**Hand-over after the visit to the stand-hire customer**

They rent out trade show stands and need a knock-down exhibit booth frame in box truss. It stands at the back of a 10 by 20 ft pitch, holds printed banners taut and carries lamps and signs. They want a middle-priced kit. We expect to sell 100 kits a year.

What they asked for:

- **Pitch:** use the full 20 ft (6096 mm) of width without crossing the line, and take no more than 1.5 m of the depth.
- **Banners:** a centre banner at least 2.4 m wide and 2.0 m high. The outer 1.3 m at each side must stay below 1.1 m high, so that people see across, and carries a banner at least 1.1 m wide. Banners will be printed to suit our frame.
- **Tension:** each banner is pulled with up to 80 N. Printed lengths vary, so each needs 25 mm of take-up without taking anything apart.
- **Top load:** 40 kg of lamps and signs, spread across the top of the centre, with no more than 10 mm of sag.
- **Stability:** no fixing to the floor. It must stand a push of 150 N at 1.5 m height.
- **Set-up:** two people who aren't fitters, two hours, one hand tool, no ladder.
- **Transport:** nothing longer than 1.5 m when packed, and 65 kg at most for the whole kit.
- **Duty:** about 20 shows a year, indoors and dry.

The maker is a small shop that welds light metal frames. There is no money for dies or castings at this volume. Welding hours are the scarce resource.

---

**What the brief comes down to**

I design for 450 N of lamps and signs, plus 100 N from the centre banner, on the header. Each banner pulls its lower bar up with 100 N. A foot will land on those low bars sooner or later, so I also check 800 N there as an accident.

**Standing up without anchors**

1. **Two rows of feet.** A flat wall is the simplest layout. On 178 mm plates, a 56 kg frame would tip at 549 N x 0.089 m / 1.5 m = 33 N, far below 150 N. So the header stands on two front columns, and a short beam runs back from each end to a rear column, 1067 mm behind. Low wings run outward from the rear columns to short legs. A beam between the rear columns would add at least 5.4 kg and carry nothing, so I leave it out.

2. **One 6 in grid.** The truss is 152.4 mm square, and one web diagonal fills one 152.4 mm cell. Forty cells make exactly 6096 mm. The outer base plates need room beyond the truss, so the seven cells of each wing straight are only 148.8 mm long. A 4 in truss on the same rule would need half as many diagonals again, and welding is scarce.

3. **Few modules.** There are straights of 24, 36, 41, 42 and 48 in, two-way and three-way corners, T junctions and bases: 30 modules in all. A one-piece header straight would be 2438 mm long, too long to pack, so it is two of 48 in. With its projecting pins, the longest module is 1295 mm.

**A light truss with little welding**

4. **Chords.** These are 6061-T6 drawn tube, 1 in x 1/16 in, on 127 mm centres. Steel of the same sizes would weigh 2.9 times as much, about 160 kg. With the header as a simple beam, the moment is 550 x 2896 / 8 = 199 Nm. Each lower chord carries 199,000 / (2 x 127) = 784 N, or about 7 MPa on the 108 mm² beside a screw hole. Beside welds the alloy still yields only at about 105 MPa, which leaves ample room.

5. **Webs.** Each face of a straight or T has one zigzag of 5/16 in 6061-T4 rod. The kit needs 72 of them; separate diagonals would number 408. The bend radius is 16 mm, two diameters, and a flat at each crest takes the weld. In corners and branches, where a zigzag has no room, short sawn rods do the work.

**Joints that strangers can close**

6. **Spigots, not end plates.** Bolted 6 mm end plates at the 23 seams above the bases would weigh 46 x 0.376 = 17.3 kg, or 9.9 kg with a 100 mm square window in each, and would add 184 welds round chord ends. Four spigots a seam weigh 7.3 kg in all and need no welding.

7. **Half the joint is made in the factory.** One half of each spigot is riveted into its module. The nose enters the next module by 76.2 mm and takes one M6 screw, 50.8 mm from the seam. Chord ends butt and set the length. The spigot is drilled out to 17 mm, up to a solid end for the thread.

8. **Play.** The riveted half is 21.85 mm in a 22.2 mm bore. The nose is 21.45 mm, because four must enter together and welded chords scatter by about 0.2 mm. Its 12 mm taper finds a bore 2.9 mm off line. The screw then draws nose and wall together.

9. **Bases.** Four studs are screwed from below to a 6 mm plate. No weld pulls them out of square, and the screw heads sit below the plate's face.

**Bars that pull the banners**

10. **A sliding clamp.** Rows of holes in the columns would set a height but couldn't tension a banner. A screw pressed straight onto the chord would bear on a small spot of a 1.6 mm wall. So each bar ends in a hook that goes round half the chord, and a jaw with a matching seat closes the other side. At 3 Nm an M6 screw pulls about 2.5 kN. The jaw rests on a heel 33 mm from the chord's axis, with the screw at 20 mm, so the chord gets 2.5 x 13 / 33 = 1 kN.

11. **Bar wall.** The front bar spans 2769 mm. In 1 in x 1/8 in tube it bows 5 x 100 x 2769³ / (384 x 69,000 x 13,970) = 29 mm under its banner, less about 5 mm for its own weight. A 1/16 in wall would bow 47 mm, nearly the whole 49 mm stroke.

12. **Splices.** Front and wing bars come apart at screwed pins. The screws enter from below, in the plane of the pull, and take out the play. The side bars, which let the bays between front and rear columns carry banners too, are short enough to be welded in one piece.

13. **Top edges.** Each banner is printed with eyelets about 300 mm apart and hangs on the lower chord above its bar by releasable cable ties, which need no tool. The centre banner has ten, at 10 N each; the kit needs 28.

**How the shop makes it**

- Chords: sawn, drilled and deburred before welding. Corner chords are mitred at 45 degrees; branch chords are notched on the mill.
- Webs: bent on a CNC wire bender. Short rods: sawn.
- Spigots, studs, connectors, extensions and plugs: turned from bar; all but the plugs are then cross drilled and tapped.
- Bar tubes: front and wing tubes are sawn, then drilled and reamed at both ends; side tubes are sawn and vented.
- Hooks and jaws: milled from bar, with holes made in jigs.
- Base plates: laser cut, then drilled and countersunk in a jig.
- Modules: TIG welded on jig pins that hold the 127 mm square, then straightened to a four-pin gauge.
- Bought: 124 M6 x 16 and 10 M6 x 25 button head screws, 24 M6 x 20 countersunk screws and 92 steel blind rivets. One 4 mm key fits every screw.
- Packed with the frame: eight softwood blocks of 50 x 50 x 180 mm, four folding 10 litre water bags with buckled straps and 28 cable ties, about 1.8 + 1.4 + 0.1 = 3.3 kg.

**Order on site**

1. Join the header and its corners with their front faces on blocks about 50 mm high, which leave room to fit the lower screws, then add the front columns on blocks too.
2. Stand the side beams on the corners and add the rear columns. All screws are within about 1.3 m of the floor.
3. Fix the top edges of the banners to the high beams and hang the lines of the lamp hoist on the header, then two people tip the frame up, fill the water bags and hang one on each column, clear of the floor, with its strap round a chord just above a web's weld. Lamps and signs follow once it stands.
4. Slide each wing into its T junction and tie the top edge of its banner to its beam.
5. Thread the bars through the banner pockets and clamp them on, the side bars on the inner chords of their columns.

**Check against the brief**

The model that follows has no hoist, fixings or safety lines for lamps and signs. These and the ballast for draughts and crowds still have to be worked out, and hold up its release.

- **Width 6096 mm:** met, 6071 mm over the outer base plates. With 42 in straights in the wings the truss would fit exactly, but the plates would bring it to 6121 mm, 13 mm over at each side. Trimming those two plates would leave only screw and rivet heads, less than 2 mm over, at the price of a second plate pattern. So each wing beam and its bar are 25 mm shorter, at the price of the 41 in pattern: 6121 - 50 = 6071 mm, which leaves 12 mm a side for the scatter of the welded modules.
- **Depth 1.5 m:** met, 1245 mm over the plates.
- **Centre banner:** met, 2679 mm between hooks and, with the bar at the top of its stroke, 2160 - 23 = 2137 mm clear where it bows.
- **Low sides:** met, 927 mm high, with 1282 mm between hooks.
- **Banner pull 80 N:** to be tested. At a friction coefficient of 0.2, one clamp holds 2 x 0.2 x 1000 = 400 N.
- **Take-up 25 mm:** to be tested at the front: 48.7 mm at the hooks, but only about 26 mm at the middle once the bar has bowed 23 mm under 80 N, before any give in the splices. With under 1 mm to spare, the front tubes need a thicker wall or the clamps a longer stroke, to be worked out before release. Met at the sides: on one shared chord, side and wing bars would have 30 mm of stroke between them, or about 15 mm each when set independently. So the side bars sit on the inner chords of their columns, and every bar has 48.7 mm at its hooks. A wing bar bows 5 x 80 x 1372³ / (384 x 69,000 x 13,970) = 2.8 mm, which leaves 46 mm at its middle; a side bar is shorter and bows less. A larger change means unhooking the bar.
- **Sag 10 mm:** met by calculation. Bending gives 1.3 mm and play at the seams about 1.9 mm, so 3.2 mm before the small give of the webs.
- **Push 150 N:** met against tipping. With the weight at mid-depth, 549 x 0.62 / 1.5 = 227 N; the wings move it rearward, so I count on 200 N. To stay put without sliding, the bare frame needs a friction coefficient of 150 / 549 = 0.27. On a floor at 0.2 the plain push takes 150 / 0.2 - 549 = 201 N more, or 20 kg, and the 65 kg limit leaves 9 kg for all additions, so the kit has four water bags, filled on site and hung on the columns. With their 40 kg, or 392 N, it needs 150 / (549 + 392) = 0.16, to be tested on smooth floors. Draughts and crowds can push harder, and the ballast for them has to be worked out.
- **Two people, two hours:** to be tested.
- **One tool, no ladder:** met for the frame, which is laid on the kit's blocks; **missed** for lamps and signs. Without a hoist, lamps and the banners' top edges must go on before it is tipped up, with no lamp reaching forward of the header, which lies on its front; whether two people can lift it is to be tested, and 40 kg aboard would put 20 kg more on each and fall on them at a slip. So lamps and signs must go up once it stands, by a locking hoist run from the floor. Its lock, its lines and what it lifts have to be worked out.
- **Packed length 1.5 m:** met, 1295 mm.
- **Mass 65 kg:** met by the frame alone, at about 56 kg, and by the frame with its blocks, water bags and ties, at about 59 kg; open for the whole kit until the weight of the hoist, the lamp fixings and the safety lines is known.
- **Twenty shows a year:** to be tested. The threads are plain aluminium, and button heads bed into the round tubes.
- **Middle price:** not costed. The welding hours for 100 kits a year aren't known either; both have to be worked out from a first kit.

Other weak spots:

- The top is at 2451 mm, 13 mm above the 8 ft that some halls allow. Column tops one cell shorter would give 2299 mm and still pass the banner height: the centre bar's stroke would leave from 2137 - 152 = 1985 mm to 1985 + 49 = 2034 mm clear, enough for 25 mm of take-up above 2.0 m. The customer must be asked whether they use such halls.
- The low bars are no steps. Under 800 N at mid-span a side bar sees 171 MPa, but a wing bar sees 249 MPa and yields; the front bar bends down onto the floor at about 150 N. This stays open: the wing tube needs a thicker wall, and the front bar a support under its middle splice.
- The kit has no fixings for lamps and signs; these need their own clamps. They must join the kit, with a safety wire from every lamp and sign to what the hoist lifts, and a second line that holds this if the hoist lets go, since whatever slips falls among visitors.
- The modules have no cross frames at their ends, so rough handling can pull the chords off their square. A rod across each end, or a transport cap that holds the four chords, has yet to be designed.

design.py (build123d, millimetres) builds the pieces and their assembly, and ends with product, the parts list, where each made piece names the folder of its shop programs. Its other words: bodies: what moves as one, the first standing still; joins: how the copies of a body hold; joints: a tree, each at 0 in the pose drawn; stops: copies that meet at the end of a range; order: each copy with the way it comes from, and how far; show: about six seconds of the product at work; carries: the load of its use; yearly: how many are made in a year; spec: the ratings, loads, sizes and flows of such a product.

FILE: design.py
"""Exhibit booth of 6 in aluminium box truss: welded modules, joined by spigots, and five banner braces."""
from collections import defaultdict
from math import cos, radians, sin, sqrt, tan

from build123d import *

INCH = 25.4
ALLOY, ROD_ALLOY = "aluminium 6061-T6", "aluminium 6061-T4"

# Truss. One diagonal spans one cell, and a cell is as long as the truss is wide.
CELL = 6 * INCH
CHORD_D = INCH
CHORD_R = CHORD_D / 2
WALL = INCH / 16  # drawn tube, bought with its outside and its 7/8 in bore within 0.1
HALF = CELL / 2 - CHORD_R  # from the axis of the truss to the chord centres
CLEAR = CELL - 2 * CHORD_D  # between two chords
ROD_D = INCH * 5 / 16
WEB_ANGLE = 40  # to the chords
WEB_BEND_R = 16  # one bent rod a face, with a flat at each crest for the weld
WEB_SETBACK = 2  # from the seams
ARM = 1.5 * CELL  # from the middle of a junction to its seams
CUBE_SHIFT = CHORD_R  # the diagonals on a corner's outer faces clear its post
STRUT_SHIFT = 6  # the strut stands on the chords just beside the mitres, not in them
TIE_LEG = 4.5 * INCH  # the tie crosses the inside of the outer mitre
EAR = INCH / 4  # saddles end this far from the axis of the chord that they fit
SADDLE_L = ARM - HALF - EAR
RELIEF_D = 8  # clears the ridge of a mitre

# Joints. One half of each spigot is riveted in its module for good; the other, the nose, is screwed on site.
SPIGOT_D = 21.85
NOSE_D = 21.45  # leaves 0.2 for the scatter of four chords when the rivets have drawn the spigots outward
SPIGOT_IN = 3 * INCH  # into each chord
TAPER_L, TAPER_IN = 12, 2.5  # the tip of a nose
CORE_D, CORE_L = 17, 110  # a spigot is hollow up to the solid end that carries its thread
LEAD_IN = 1
SCREW_AT = 2 * INCH  # from the seam
SCREW_D, SCREW_L, SCREW_PITCH = 6, 16, 1  # ISO 7380 M6
SCREW_HOLE = 6.5  # for a screw or a rivet
BUTTON_D, BUTTON_H, BUTTON_TOP, BUTTON_RIM = 10.5, 3.3, 4.2, 0.5
KEY = 4  # hexagon socket of all screws
RIVET_HEAD, RIVET_RIM, RIVET_CROWN = 13.4, 0.9, 2.7
RIVET_D, RIVET_GRIP, RIVET_BULB, RIVET_MANDREL = 6.4, 5, 9.3, 3.9  # steel blind rivet 6.4 x 12, as set

# Base. The studs are screwed on from below, so that no weld pulls them out of square.
PLATE_W, PLATE_T, PLATE_R = 7 * INCH, 6, 5
BASE_H = INCH / 2
SUNK_D, SUNK_L, COUNTERSINK = 13.44, 20, 14  # ISO 10642 M6
STUD_TAP, STUD_DRILL = 17, 21  # depths

# Braces
BRACE_WALL = INCH / 8  # the front brace bows 24 under its banner, half of its stroke
SOCKET_D, SOCKET_L = 19.5, 67  # reamed from the 3/4 in bore
BRACE_NOSE_D = 19.3
PLUG_D, PLUG_IN = 18.6, 25
PILOT_D, PILOT_L, PILOT_HOLE, PILOT_DEPTH = 9.8, 8, 10, 10  # centres a hook for welding
WELD_BEVEL = 2
COLLAR_L = 8
VENT_D = 3  # lets the air out of a tube that is welded shut

# Hook clamp. The jaw rests on its heel, and the screw draws it onto the chord: 3 Nm squeeze with 1 kN.
SEAT_PLAY = 0.1  # on the radius of 1 in drawn tube
SEAT_R = CHORD_R + SEAT_PLAY
HOOK_R, HOOK_L, HOOK_TAPER = 21, 45, 7
LEDGE_Y, RAMP_FROM, RAMP_TO = 8, 38, 43  # the face of the hook under the jaw
HOOK_INNER_R, HOOK_EDGE_R = 7.5, 2
JAW_T, JAW_FROM, JAW_WRAP = 14, 45, 80  # its thickness, and the angles of its seat
HEEL_FROM, HEEL_TO, HEEL_H = 31, 35, 6
JAW_TOP = HOOK_R - SEAT_PLAY
CLAMP_AT, CLAMP_L, CLAMP_TAP = 20, 25, 15  # from the chord's axis; the screw's length and the depth of its thread
JAW_LIFT = 4  # then the jaw swings down about its screw, and the hook comes off the chord
CLAMP_TURNS = 13  # until the screw is off its thread
HEAD_L = HOOK_L + COLLAR_L
EXTENSION_L = CELL + CHORD_R - HOOK_L

# Layout
COLUMN_X = 8 * CELL + ARM
ROW_Y = 2 * CELL + ARM
WING_CELLS = 7 - 1 / 6  # an inch short of seven cells, to keep the outer base plates inside the pitch
LEG_X = COLUMN_X + WING_CELLS * CELL + 2 * ARM
WING_Z = BASE_H + 4 * CELL + ARM
TOP_Z = BASE_H + 14 * CELL + ARM
SIDE_TUBE_L = 2 * (ROW_Y - HALF - HEAD_L)
BRACE_Z = 88
LOWEST, HIGHEST = 77.1, 125.8  # where a hook meets the head of a joint screw, and its jaw a web

UP, DOWN = ((Align.CENTER, Align.CENTER, end) for end in (Align.MIN, Align.MAX))
CORNERS = (-45, 45, 135, 225)  # where the chords lie round the truss; each has its screws facing outward at that angle


def radial(angle, z, r=0):
    """A plane that faces away from the z axis."""
    out = Vector(1, 0, 0).rotate(Axis.Z, angle)
    return Plane(out * r + Vector(0, 0, z), x_dir=(0, 0, 1), z_dir=out)


def tube(length, holes, angle=0, hole_d=SCREW_HOLE, wall=WALL):
    """1 in tube along z, drilled through one wall."""
    with BuildPart() as part:
        with BuildSketch():
            Circle(CHORD_R)
            Circle(CHORD_R - wall, mode=Mode.SUBTRACT)
        extrude(amount=length)
        with Locations(*[radial(angle, z) for z in holes]):
            Cylinder(hole_d / 2, CHORD_D, align=UP, mode=Mode.SUBTRACT)
    return part.part


def make_chord(cells):
    return tube(cells * CELL, [SCREW_AT, cells * CELL - SCREW_AT])


def mitre_length(angle):
    return ARM + HALF * sqrt(2) * cos(radians(angle))


def make_mitre_chord(angle):
    """Chord of a corner; the long side of its mitre is +x."""
    with BuildPart() as part:
        add(tube(mitre_length(angle) + CHORD_D, [SCREW_AT], angle))
        split(bisect_by=Plane((0, 0, mitre_length(angle)), z_dir=(-1, 0, 1)), keep=Keep.BOTTOM)
    return part.part


def make_saddle_chord(angle):
    """Notched to sit on a chord that runs along x."""
    with BuildPart() as part:
        add(tube(SADDLE_L, [SCREW_AT], angle))
        with Locations(radial(0, SADDLE_L + EAR)):
            Cylinder(CHORD_R, 2 * CHORD_D, mode=Mode.SUBTRACT)
    return part.part


def make_elbow_chord(angle):
    """Notched to sit under a mitre whose chords leave along +x and +y."""
    with BuildPart() as part:
        add(tube(SADDLE_L, [SCREW_AT], angle))
        for way, side in ((0, Keep.TOP), (90, Keep.BOTTOM)):
            with BuildPart(mode=Mode.SUBTRACT):
                with Locations(radial(way, SADDLE_L + EAR)):
                    Cylinder(CHORD_R, 2 * CHORD_D)
                split(bisect_by=radial(-45, 0), keep=side)
        with Locations(radial(225, SADDLE_L)):
            Cylinder(RELIEF_D / 2, CHORD_D, align=UP, mode=Mode.SUBTRACT)
    return part.part


def web_points(cells):
    """Corners (x, z) of the zigzag: a flat lies on the chord at each crest, and the last diagonal runs to +x."""
    crest = (CLEAR - ROD_D) / 2
    run = crest / tan(radians(WEB_ANGLE))
    count = round(cells)  # the diagonals share the length evenly
    points = [(end * crest * (-1) ** (count - 1 - k), (k + 0.5) * cells / count * CELL + end * run) for k in range(count) for end in (-1, 1)]
    return [(points[0][0], WEB_SETBACK), *points, (crest, cells * CELL - WEB_SETBACK)]


def make_web(cells):
    with BuildPart() as part:
        with BuildLine(Plane.XZ) as path:
            FilletPolyline(*web_points(cells), radius=WEB_BEND_R)
        with BuildSketch(Plane.XY.offset(WEB_SETBACK)), Locations((web_points(cells)[0][0], 0)):
            Circle(ROD_D / 2)
        sweep(path=path.wire())
    return part.part


RODS = {  # length on the axis, mitres at the lower and the upper end
    "Diagonal": (CLEAR / sin(radians(WEB_ANGLE)), WEB_ANGLE - 90, WEB_ANGLE - 90),
    "Corner tie": (TIE_LEG * sqrt(2), -45, 45),
    "Mitre strut": (CLEAR * sqrt(2), -45, -45),
    "Post": (CLEAR, 0, 0),
}


def make_rod(name):
    length, lower, upper = RODS[name]
    with BuildPart() as part:
        Cylinder(ROD_D / 2, length + 2 * ROD_D)
        for z, mitre, side in ((-length / 2, lower, Keep.TOP), (length / 2, upper, Keep.BOTTOM)):
            split(bisect_by=Plane((0, 0, z), z_dir=(-tan(radians(mitre)), 0, 1)), keep=side)
    return part.part


def nose(d):
    """The pin that slides into a tube, from the seam at z = 0: a tapered tip and a tapped cross hole."""
    with BuildPart() as part:
        Cylinder(d / 2, SPIGOT_IN - TAPER_L, align=UP)
        with Locations((0, 0, SPIGOT_IN - TAPER_L)):
            Cone(d / 2, d / 2 - TAPER_IN, TAPER_L, align=UP)
        with Locations(radial(0, SCREW_AT)):
            Cylinder(SCREW_D / 2, CHORD_D, mode=Mode.SUBTRACT)
    return part.part


def make_spigot():
    with BuildPart() as part:
        Cylinder(SPIGOT_D / 2, SPIGOT_IN, align=DOWN)
        chamfer(part.edges().sort_by(Axis.Z)[0], LEAD_IN)
        add(nose(NOSE_D))
        with Locations(-Plane.XY.offset(-SPIGOT_IN)):
            Hole(CORE_D / 2, CORE_L)
        with Locations(radial(0, -SCREW_AT)):
            Cylinder(SCREW_HOLE / 2, CHORD_D, align=UP, mode=Mode.SUBTRACT)
    return part.part


def make_base_plate():
    with BuildPart() as part:
        with BuildSketch():
            RectangleRounded(PLATE_W, PLATE_W, PLATE_R)
        extrude(amount=PLATE_T)
        with Locations(-Plane.XY), GridLocations(2 * HALF, 2 * HALF, 2, 2):
            CounterSinkHole(SCREW_HOLE / 2, COUNTERSINK / 2, counter_sink_angle=90)
    return part.part


def make_base_stud():
    """z = 0 is the shoulder that the chord stands on."""
    with BuildPart() as part:
        Cylinder(CHORD_R, BASE_H - PLATE_T, align=DOWN)
        add(nose(NOSE_D))
        with Locations(-Plane.XY.offset(PLATE_T - BASE_H)):
            Hole(SCREW_D / 2, STUD_TAP)
            Hole((SCREW_D - SCREW_PITCH) / 2, STUD_DRILL)
    return part.part


def make_brace_tube(cells):
    length = cells * CELL
    with BuildPart() as part:
        add(tube(length, [SCREW_AT, length - SCREW_AT], wall=BRACE_WALL))
        with Locations(-Plane.XY, Plane.XY.offset(length)):
            Hole(SOCKET_D / 2, SOCKET_L)
    return part.part


def make_side_tube():
    return tube(SIDE_TUBE_L, [SCREW_AT], hole_d=VENT_D, wall=BRACE_WALL)


def make_connector():
    with BuildPart() as part:
        add(nose(BRACE_NOSE_D))
        mirror(about=Plane.XY)
    return part.part


def hook_stem(length):
    """1 in bar with a pilot and a bevel for the weld; z = 0 is the face that bears on the hook."""
    with BuildPart() as part:
        Cylinder(CHORD_R, length, align=UP)
        chamfer(part.edges().sort_by(Axis.Z)[0], WELD_BEVEL)
        Cylinder(PILOT_D / 2, PILOT_L, align=DOWN)
        chamfer(part.edges().sort_by(Axis.Z)[0], LEAD_IN)
    return part.part


def make_extension():
    with BuildPart() as part:
        add(hook_stem(EXTENSION_L))
        with Locations((0, 0, EXTENSION_L)):
            add(nose(BRACE_NOSE_D))
    return part.part


def make_end_plug():
    with BuildPart() as part:
        add(hook_stem(COLLAR_L))
        with Locations((0, 0, COLLAR_L)):
            Cylinder(PLUG_D / 2, PLUG_IN, align=UP)
        chamfer(part.edges().sort_by(Axis.Z)[-1], LEAD_IN)
    return part.part


def hook_outline():
    """The chord stands at the origin, the brace leaves along +x, and the mouth opens toward +y."""
    lip, root = (SEAT_R, LEDGE_Y), (RAMP_FROM, LEDGE_Y)
    with BuildSketch() as sketch:
        with BuildLine():
            inside = CenterArc((0, SEAT_PLAY), SEAT_R, 180, 180)
            neck = Polyline(inside @ 1, lip, root, (RAMP_TO, CHORD_R), (HOOK_L, CHORD_R), (HOOK_L, -CHORD_R))
            back = CenterArc((0, SEAT_PLAY), HOOK_R, 180, 100)
            Line(neck @ 1, back @ 1)
            SagittaArc(back @ 0, inside @ 0, (HOOK_R - SEAT_R) / 2)
        make_face()
        fillet(sketch.vertices().sort_by_distance(root)[0], HOOK_INNER_R)
        fillet(sketch.vertices().sort_by_distance(lip)[0], HOOK_EDGE_R)
    return sketch.sketch


def clamp_axis(y):
    """The clamp screw's axis in hook and jaw, facing the screw's head."""
    return Plane((CLAMP_AT, y, 0), x_dir=(1, 0, 0), z_dir=(0, 1, 0))


def make_hook():
    with BuildPart() as part:
        extrude(hook_outline(), amount=CHORD_R, both=True)
        for side in (-1, 1):
            split(bisect_by=Plane((HOOK_L, 0, side * CHORD_R), z_dir=(-tan(radians(HOOK_TAPER)), 0, side)), keep=Keep.BOTTOM)
        with Locations(clamp_axis(LEDGE_Y)):
            Hole(SCREW_D / 2, CLAMP_TAP)
            Hole((SCREW_D - SCREW_PITCH) / 2)
        with Locations(radial(0, 0, HOOK_L)):
            Hole(PILOT_HOLE / 2, PILOT_DEPTH)
    return part.part


def jaw_outline():
    """In the axes of its hook."""
    with BuildSketch() as sketch:
        with BuildLine():
            inside = CenterArc((0, -SEAT_PLAY), SEAT_R, JAW_FROM, JAW_WRAP)
            back = CenterArc((0, -SEAT_PLAY), HOOK_R, 90, JAW_FROM + JAW_WRAP - 90)
            Polyline(inside @ 0, (HEEL_FROM, LEDGE_Y), (HEEL_TO, LEDGE_Y), (HEEL_TO, LEDGE_Y + HEEL_H), (CLAMP_AT + SCREW_HOLE, JAW_TOP), back @ 0)
            SagittaArc(inside @ 1, back @ 1, (HOOK_R - SEAT_R) / 2)
        make_face()
    return sketch.sketch


def make_jaw():
    with BuildPart() as part:
        extrude(jaw_outline(), amount=JAW_T / 2, both=True)
        with Locations(clamp_axis(JAW_TOP)):
            Hole(SCREW_HOLE / 2)
    return part.part


def make_button_screw(length):
    """ISO 7380 M6."""
    with BuildPart() as part:
        with BuildSketch(Plane.XZ):
            with BuildLine():
                side = Polyline((BUTTON_TOP / 2, BUTTON_H), (0, BUTTON_H), (0, -length), (SCREW_D / 2, -length),
                                (SCREW_D / 2, 0), (BUTTON_D / 2, 0), (BUTTON_D / 2, BUTTON_RIM))
                RadiusArc(side @ 0, side @ 1, SCREW_D)
            make_face()
        revolve(axis=Axis.Z)
        with BuildSketch(Plane.XY.offset(BUTTON_H)):
            RegularPolygon(KEY / 2, 6, major_radius=False)
        extrude(amount=-2.1, mode=Mode.SUBTRACT)
    return part.part


def make_stud_screw():
    """ISO 10642 M6."""
    with BuildPart() as part:
        Cylinder(SCREW_D / 2, SUNK_L, align=DOWN)
        Cone(SCREW_D / 2, SUNK_D / 2, (SUNK_D - SCREW_D) / 2, align=DOWN)
        with BuildSketch():
            RegularPolygon(KEY / 2, 6, major_radius=False)
        extrude(amount=-2.5, mode=Mode.SUBTRACT)
    return part.part


def make_rivet():
    """Blind rivet as set; it is drawn in one with the stump of its mandrel"""
    r, core, tail = RIVET_D / 2, RIVET_MANDREL / 2, -RIVET_GRIP - RIVET_D
    with BuildPart() as part:
        with BuildSketch(Plane.XZ):
            with BuildLine():
                head = Polyline((RIVET_HEAD / 2, RIVET_RIM), (RIVET_HEAD / 2, 0), (r, 0), (r, -RIVET_GRIP))
                bulb = ThreePointArc(head @ 1, (RIVET_BULB / 2, tail + r), (r, tail))
                stump = Polyline(bulb @ 1, (0, tail), (0, RIVET_RIM), (core, RIVET_RIM), (core, RIVET_CROWN))
                RadiusArc(stump @ 1, head @ 0, RIVET_HEAD)
            make_face()
        revolve(axis=Axis.Z)
    return part.part


# The modules. Each function places its copies, lists their welds and writes its steps of assembly.
# Chords are welded on the steel pins of a jig, which set their square, index their cross holes and keep their bores round and clear.
# Each module is then straightened until its ends take a four-pin gauge.
# The welds are TIG with 4043 filler; their beads aren't drawn
PLACES, WELDS, ORDER = defaultdict(list), [], []
BODIES, CLAMPS, SLIDES, STOPS = {"frame": []}, [], [], []
X, Y, Z = Vector(1, 0, 0), Vector(0, 1, 0), Vector(0, 0, 1)
MITRES = dict(zip(CORNERS, ("Outer chord left", "Outer chord right", "Inner chord right", "Inner chord left")))


def frame(origin, z, x):
    return Plane(origin, x_dir=x, z_dir=z).location


def at_chord(angle):
    return Pos((X * HALF * sqrt(2)).rotate(Axis.Z, angle))


def chord_ends(seam):
    return [seam * at_chord(a) * Rot(0, 0, a) for a in CORNERS]


def at_face(k):
    """Face k looks along its -y, with chord k - 1 on its left and chord k on its right."""
    return Rot(0, 0, 90 * k) * Pos(0, -HALF, 0)


def new(piece, place, *welded_to):
    """Places one more copy and gives its name."""
    PLACES[piece].append(place)
    name = f"{piece}-{len(PLACES[piece])}"
    WELDS.extend([name, other, "weld"] for other in welded_to)
    return name


def put(names, place, way=Z, travel=30):
    """A step of assembly; the copies come from `way`, which is given in the axes of `place`."""
    return {"put": names, "from": list((place * Pos(way)).position - place.position), "travel": travel}


def group(name, steps):
    ORDER.append({"group": f"{name} {len(ORDER) + 1}", "steps": steps})
    return ["@" + ORDER[-1]["group"]]


def rod(piece, face, slope, *welded_to):
    """Lays a rod into a face from outside, leaning to the right or, with a negative slope, to the left."""
    return put([new(piece, face * Rot(0, 0, 180 * (slope < 0)) * Rot(0, abs(slope), 0), *welded_to)], face, -Y)


def arm_diagonals(seam, chords, lean=1):
    return [rod("Diagonal", seam * at_face(k) * Pos(0, 0, CELL / 2), lean * WEB_ANGLE, chords[k - 1], chords[k]) for k in range(4)]


def saddle(seam, angle, turn, through):
    """A notched chord on a chord that runs at `turn` degrees."""
    hand = 45 if (angle - turn) % 180 == 45 else -45
    return new(f"Saddle chord {'right' if hand > 0 else 'left'}", seam * at_chord(angle) * Rot(0, 0, angle - hand), through)


def fasten(piece, end, z):
    """A screw or rivet through the wall of a tube."""
    place = end * radial(0, z, CHORD_R).location
    return put([new(piece, place)], place, Z, SCREW_L + 5)


def spigots(seam):
    """Riveted into the four chords that end at a seam, with their noses along +z."""
    ends = chord_ends(seam)
    return [put([new("Spigot", end) for end in ends], seam, Z, CELL), *[fasten("Rivet", end, -SCREW_AT) for end in ends]]


def lattice(place, cells):
    chords = [new(f"Chord {6 * cells:g}in", end) for end in chord_ends(place)]
    webs = [put([new(f"Web {6 * cells:g}in", place * at_face(k), chords[k - 1], chords[k])], place * at_face(k), -Y) for k in range(4)]
    return chords, [{"put": chords}, *webs]


def straight(place, cells):
    return group("straight", lattice(place, cells)[1] + spigots(place * Pos(0, 0, cells * CELL)))


def tee(place):
    """Three cells along z, with a branch along +x."""
    through, steps = lattice(place, 3)
    seam = place * frame((ARM, 0, ARM), -X, Z)
    branch = [saddle(seam, a, 0, through[sin(radians(a)) > 0]) for a in CORNERS]
    return group("T junction", [*steps, put(branch, seam, -Z), *arm_diagonals(seam, branch), *spigots(place * Pos(0, 0, 2 * ARM))])


def corner(place, legs=False, male=True):
    """Mitred arms along +x and +y, the first with spigots if it is male; with legs, a third arm along -z."""
    seams = place * frame(X * ARM, -X, -Y), place * frame(Y * ARM, -Y, -X)
    a, b = ([new(MITRES[c], seam * at_chord(c)) for c in CORNERS] for seam in seams)
    WELDS.extend([a[k], b[k ^ 1], "weld"] for k in range(4))
    steps = [{"put": a}, put(b, seams[1], -Z)]
    for side, k in ((-1, 0), (1, 2)):
        steps.append(put([new("Post", place * Pos(side * HALF, side * HALF), a[k], a[k + 1])], place, (X + Y).normalized() * side))
    tie = (TIE_LEG - CLEAR) / 2
    steps.append(rod("Mitre strut", place * frame((STRUT_SHIFT, 0, HALF), X, -Y), -45, a[1], a[2]))
    steps.append(rod("Corner tie", place * frame((tie, tie, -HALF), -Y, X), 45, a[0], b[1]))
    if legs:
        below = place * Pos(0, 0, -ARM)
        down = [saddle(below, -45, 0, a[0]), new("Inner leg", below * at_chord(45), a[3], b[2]),
                saddle(below, 135, 90, b[1]), new("Outer leg", below * at_chord(225), a[0], b[1])]
        steps += [put(down, below, -Z), *arm_diagonals(below, down)]
    for seam, chords, lean in zip(seams, (a, b), (1, -1)):
        steps.append(rod("Diagonal", seam * at_face(1) * Pos(0, 0, ARM - CUBE_SHIFT), -lean * WEB_ANGLE, *chords[:2]))
        steps += arm_diagonals(seam, chords, lean)
    return group("corner", steps + (spigots(place * frame(X * ARM, X, Y)) if male else []))

def base(place):
    """A jig turns the studs' cross holes outward while their screws are tightened, with thread locker."""
    ends = chord_ends(place)
    heads = [end * frame(Z * ((COUNTERSINK - SUNK_D) / 2 - BASE_H), -Z, X) for end in ends]
    return group("base", [{"put": [new("Base plate", place * Pos(0, 0, -BASE_H))]}, put([new("Base stud", end) for end in ends], place),
                          put([new("Stud screw", head) for head in heads], place, -Z)])


def couple(seam, module, way=Z):
    """One joint on site, whose noses point along +z: the module is pushed home from `way`, and four screws are tightened."""
    return [put(module, seam, way, CELL), *[fasten("Joint screw", end, SCREW_AT) for end in chord_ends(seam)]]


def run(seam, cells):
    """Adds a straight at a seam."""
    return couple(seam, straight(seam, cells))


def foot(x, y, cells):
    """A base with a straight on it."""
    seam = Pos(x, y, BASE_H)
    return [{"put": base(seam)}, *run(seam, cells)]


def hook_end(at, along, mouth, stem):
    """A hook for the chord `at`, welded to its extension or plug."""
    hook, place = new("Hook", frame(at, along.cross(mouth), along)), frame(at + along * HOOK_L, along, -Z)
    return group("hook end", [{"put": [hook]}, put([new(stem, place, hook)], place)])


def nearest(piece, point):
    """The name of the copy whose origin is nearest."""
    return f"{piece}-{1 + min(range(len(PLACES[piece])), key=lambda k: (PLACES[piece][k].position - point).length)}"

def clamp(name, hook, k):
    """The jaw and the screw of one hook."""
    place, screw, jaw = hook * clamp_axis(JAW_TOP).location, f"{name} clamp {k}", f"{name} jaw {k}"
    BODIES[jaw], BODIES[screw] = [new("Jaw", hook)], [new("Clamp screw", place)]
    path = [list((hook * Pos(move)).position - hook.position) for move in (Y * (JAW_LIFT + 1), X * CELL, Y * HOOK_L)]
    ORDER.extend([{"put": BODIES[jaw], "path": path}, put(BODIES[screw], place)])
    line = {"on": name, "at": list(place.position), "axis": ORDER[-1]["from"]}
    CLAMPS.append({"name": screw, "type": "screw", "moves": screw, **line, "pitch": SCREW_PITCH, "range": [0, 360 * CLAMP_TURNS], "comes_out": True})
    CLAMPS.append({"name": jaw, "type": "slide", "moves": jaw, **line, "range": [0, JAW_LIFT],
                   "after": {screw: 360 * JAW_LIFT / SCREW_PITCH}, "holds_by": BODIES[screw] + BODIES[jaw]})


def brace(name, start, end, mouth, tubes=()):
    """A bar that is hooked on two chords: `tubes` (piece, cells) between two extensions, or one side tube between two plugs.
    The screws go in from below: in the plane of the banner's pull they take the play out of the splices."""
    before = {piece: len(places) for piece, places in PLACES.items()}
    along = (end - start).normalized()
    near, far = (hook_end(at, way, mouth, "Extension" if tubes else "End plug") for at, way in ((start, along), (end, -along)))
    steps, seam = [{"put": near}], frame(start + along * (HOOK_L + EXTENSION_L if tubes else HEAD_L), along, -Z)
    for k, (piece, cells) in enumerate(tubes):
        if k:
            steps += [put([new("Connector", seam)], seam, Z, CELL), fasten("Joint screw", seam, -SCREW_AT)]
        steps += [put([new(piece, seam)], seam, Z, CELL), fasten("Joint screw", seam, SCREW_AT)]
        seam *= Pos(0, 0, cells * CELL)
    if tubes:
        steps += [put(far, seam, Z, CELL), fasten("Joint screw", seam, -SCREW_AT)]
    else:
        steps += [put([new("Side tube", seam, nearest("End plug", start), nearest("End plug", end))], seam), put(far, seam)]
    BODIES[name] = [f"{piece}-{k + 1}" for piece, places in PLACES.items() for k in range(before.get(piece, 0), len(places))]
    ORDER.append(put(group(name, steps), Pos(), -mouth, 60))
    for k, hook in enumerate(PLACES["Hook"][-2:], 1):
        clamp(name, hook, k)


def slack(name):
    """One turn of each screw lets its jaw go."""
    return {f"{name} {joint} {k}": value for joint, value in (("clamp", 360), ("jaw", SCREW_PITCH / 2)) for k in (1, 2)}


def slide(name, at, chord, stops):
    """A slack brace slides between two stops (height, its own copy, what that meets)."""
    travels = [round(height - at.Z, 1) for height, _, _ in stops]
    SLIDES.append({"name": name, "type": "slide", "on": "frame", "moves": name, "at": list(at), "axis": list(Z), "range": travels,
                   "after": slack(name),
                   "holds_by": [nearest("Jaw", at), nearest(chord, at)]})  # the clamp at the other end holds too
    STOPS.extend({"joint": name, "at": travel, "between": pair} for travel, (_, *pair) in zip(travels, stops))


# Main frame: joined one seam at a time while it lies on its front, all within reach from the floor, and then tipped up
main = [{"put": corner(Pos(-COLUMN_X, -ROW_Y, TOP_Z), legs=True)}]
main += run(frame((ARM - COLUMN_X, -ROW_Y, TOP_Z), X, Y), 8) + run(frame((0, -ROW_Y, TOP_Z), X, Y), 8)
main += couple(frame((COLUMN_X - ARM, -ROW_Y, TOP_Z), X, Y), corner(frame((COLUMN_X, -ROW_Y, TOP_Z), Z, Y), legs=True, male=False))
for x in (-COLUMN_X, COLUMN_X):
    column = foot(x, -ROW_Y, 6) + run(Pos(x, -ROW_Y, BASE_H + 6 * CELL), 8)
    main += couple(Pos(x, -ROW_Y, TOP_Z - ARM), group("front column", column), -Z)
for s in (-1, 1):
    x = s * COLUMN_X
    front, rear = (frame((x, y, TOP_Z), -Y, X) for y in (ARM - ROW_Y, ROW_Y - ARM))
    main += couple(front, straight(rear, 4), -Z) + couple(rear, corner(frame((x, ROW_Y, TOP_Z), X, -Y)), -Z)
    below = frame((x, ROW_Y, WING_Z - ARM), Z, X * s)
    column = foot(x, ROW_Y, 4) + couple(below, tee(below)) + run(Pos(x, ROW_Y, WING_Z + ARM), 7)
    main += couple(Pos(x, ROW_Y, TOP_Z - ARM), group("rear column", column), -Z)
ORDER.append({"put": group("main frame", main)})

# Wings: each slides into its T junction
for s in (-1, 1):
    wing = foot(s * LEG_X, ROW_Y, 4) + couple(Pos(s * LEG_X, ROW_Y, WING_Z - ARM), corner(frame((s * LEG_X, ROW_Y, WING_Z), Y * -s, X * -s)))
    wing += run(frame((s * (LEG_X - ARM), ROW_Y, WING_Z), X * -s, Y), WING_CELLS)
    ORDER += couple(frame((s * (COLUMN_X + ARM), ROW_Y, WING_Z), X * -s, Y), group("wing", wing), -Z)

# Braces: on the front chords, and on the inner chords of the side bays
left, right = (Vector(s * (COLUMN_X - HALF), -ROW_Y - HALF, BRACE_Z) for s in (-1, 1))
brace("front brace", left, right, Y, [("Front tube", 8)] * 2)
slide("front brace", right, "Chord 36in", [(LOWEST, nearest("Hook", right), nearest("Joint screw", right - Z * INCH)),
                                           (HIGHEST, nearest("Jaw", left), nearest("Web 36in", left + Y * HALF))])
for s, hand in ((-1, "left"), (1, "right")):
    wing, side = f"{hand} wing brace", f"{hand} side brace"
    inner, outer = (Vector(s * x, ROW_Y - HALF, BRACE_Z) for x in (COLUMN_X + HALF, LEG_X - HALF))
    front, rear = (Vector(s * (COLUMN_X - HALF), y, BRACE_Z) for y in (-inner.Y, inner.Y))
    brace(side, rear, front, X * s)
    brace(wing, inner, outer, Y, [("Wing tube", WING_CELLS)])
    end = inner if s > 0 else outer
    slide(wing, inner, "Chord 24in", [(LOWEST, nearest("Hook", inner), nearest("Joint screw", inner)),
                                      (HIGHEST, nearest("Jaw", end), nearest("Web 24in", end + Y * HALF))])
    end, web = (rear, "Web 24in") if s > 0 else (front, "Web 36in")
    slide(side, rear, "Chord 24in", [(LOWEST, nearest("Hook", rear), nearest("Joint screw", rear)),
                                     (HIGHEST, nearest("Jaw", end), nearest(web, end + X * s * HALF))])


def copies(piece, shape):
    return [place * shape for place in PLACES[piece]]


if __name__ == "__main__":
    assembly = Compound(children=[
        *copies("Chord 18in", make_chord(3)),  # Chord 18in
        *copies("Chord 24in", make_chord(4)),  # Chord 24in
        *copies("Chord 36in", make_chord(6)),  # Chord 36in
        *copies("Chord 41in", make_chord(WING_CELLS)),  # Chord 41in
        *copies("Chord 42in", make_chord(7)),  # Chord 42in
        *copies("Chord 48in", make_chord(8)),  # Chord 48in
        *copies("Web 18in", make_web(3)),  # Web 18in
        *copies("Web 24in", make_web(4)),  # Web 24in
        *copies("Web 36in", make_web(6)),  # Web 36in
        *copies("Web 41in", make_web(WING_CELLS)),  # Web 41in
        *copies("Web 42in", make_web(7)),  # Web 42in
        *copies("Web 48in", make_web(8)),  # Web 48in
        *copies("Outer chord left", make_mitre_chord(-45)),  # Outer chord left
        *copies("Outer chord right", make_mitre_chord(45)),  # Outer chord right
        *copies("Inner chord right", make_mitre_chord(135)),  # Inner chord right
        *copies("Inner chord left", make_mitre_chord(225)),  # Inner chord left
        *copies("Saddle chord left", make_saddle_chord(-45)),  # Saddle chord left
        *copies("Saddle chord right", make_saddle_chord(45)),  # Saddle chord right
        *copies("Inner leg", make_elbow_chord(45)),  # Inner leg
        *copies("Outer leg", make_elbow_chord(225)),  # Outer leg
        *copies("Diagonal", make_rod("Diagonal")),  # Diagonal
        *copies("Corner tie", make_rod("Corner tie")),  # Corner tie
        *copies("Mitre strut", make_rod("Mitre strut")),  # Mitre strut
        *copies("Post", make_rod("Post")),  # Post
        *copies("Base plate", make_base_plate()),  # Base plate
        *copies("Base stud", make_base_stud()),  # Base stud
        *copies("Spigot", make_spigot()),  # Spigot
        *copies("Front tube", make_brace_tube(8)),  # Front tube
        *copies("Wing tube", make_brace_tube(WING_CELLS)),  # Wing tube
        *copies("Side tube", make_side_tube()),  # Side tube
        *copies("Connector", make_connector()),  # Connector
        *copies("Extension", make_extension()),  # Extension
        *copies("End plug", make_end_plug()),  # End plug
        *copies("Hook", make_hook()),  # Hook
        *copies("Jaw", make_jaw()),  # Jaw
        *copies("Rivet", make_rivet()),  # Rivet
        *copies("Stud screw", make_stud_screw()),  # Stud screw
        *copies("Joint screw", make_button_screw(SCREW_L)),  # Joint screw
        *copies("Clamp screw", make_button_screw(CLAMP_L)),  # Clamp screw
    ])

BOUGHT = {"Joint screw": {"bought": f"ISO7380 M{SCREW_D}x{SCREW_L}", "finish": "zinc steel"},
          "Clamp screw": {"bought": f"ISO7380 M{SCREW_D}x{CLAMP_L}", "finish": "zinc steel"},
          "Stud screw": {"bought": f"ISO10642 M{SCREW_D}x{SUNK_L}", "finish": "zinc steel"},
          "Rivet": {"bought": "steel blind rivet 6.4 x 12, dome, zinc steel, grip 3 to 6", "material": "mild steel",
                    "finish": "zinc steel", "grams": 5.1, "set": True}}
PIECES = {name: BOUGHT.get(name) or {"folder": name.lower().replace(" ", "_"), "finish": "aluminium",
                                     "material": ROD_ALLOY if name in RODS or name.startswith("Web") else ALLOY}
          for name in PLACES}

# Loads in newtons: lamps and signs on the header; each banner pulls its brace up and the beam above it down, and a hand stretches it
DISPLAY, BANNER = 450, 100
HEADER, SIDE_BEAMS, WING_BEAMS = ([f"{piece}-{k}" for k, place in enumerate(PLACES[piece], 1) if z - CELL < place.position.Z < z]
                                  for piece, z in (("Chord 48in", TOP_Z), ("Chord 24in", TOP_Z), ("Chord 41in", WING_Z)))
BRACE_TUBES = [[name for name in BODIES[joint["moves"]] if "tube" in name] for joint in SLIDES]
SLACK = {name: value for joint in SLIDES for name, value in slack(joint["name"]).items()}

product = {
    "name": "Aluminium box truss exhibit booth kit",
    "yearly": 100,
    "pieces": PIECES,
    "bodies": BODIES,
    "joins": WELDS,
    "joints": CLAMPS + SLIDES,  # with its jaws swung down a brace can also be unhooked and set at any height between two welds
    "stops": STOPS,
    "order": ORDER,  # modules, bases and hook ends come finished from the factory
    "carries": [{"on": HEADER, "newtons": DISPLAY + BANNER}, *[{"on": beams, "newtons": 2 * BANNER} for beams in (SIDE_BEAMS, WING_BEAMS)],
                *[{"on": tubes, "newtons": BANNER, "way": list(Z)} for tubes in BRACE_TUBES]],
    "spec": {"size": [2 * LEG_X + PLATE_W, 2 * ROW_Y + PLATE_W, TOP_Z + CELL / 2], "grams": 56000,
             "loads": [{"on": "Front tube-1", "newtons": BANNER, "way": list(-Z), "at": list((left + right) / 2)}]},
    "show": [{"move": SLACK, "seconds": 1},
             {"move": {joint["name"]: joint["range"][1] for joint in SLIDES}, "seconds": 2},
             {"move": {joint["name"]: 0 for joint in SLIDES}, "seconds": 2},
             {"move": dict.fromkeys(SLACK, 0), "seconds": 1}],
}
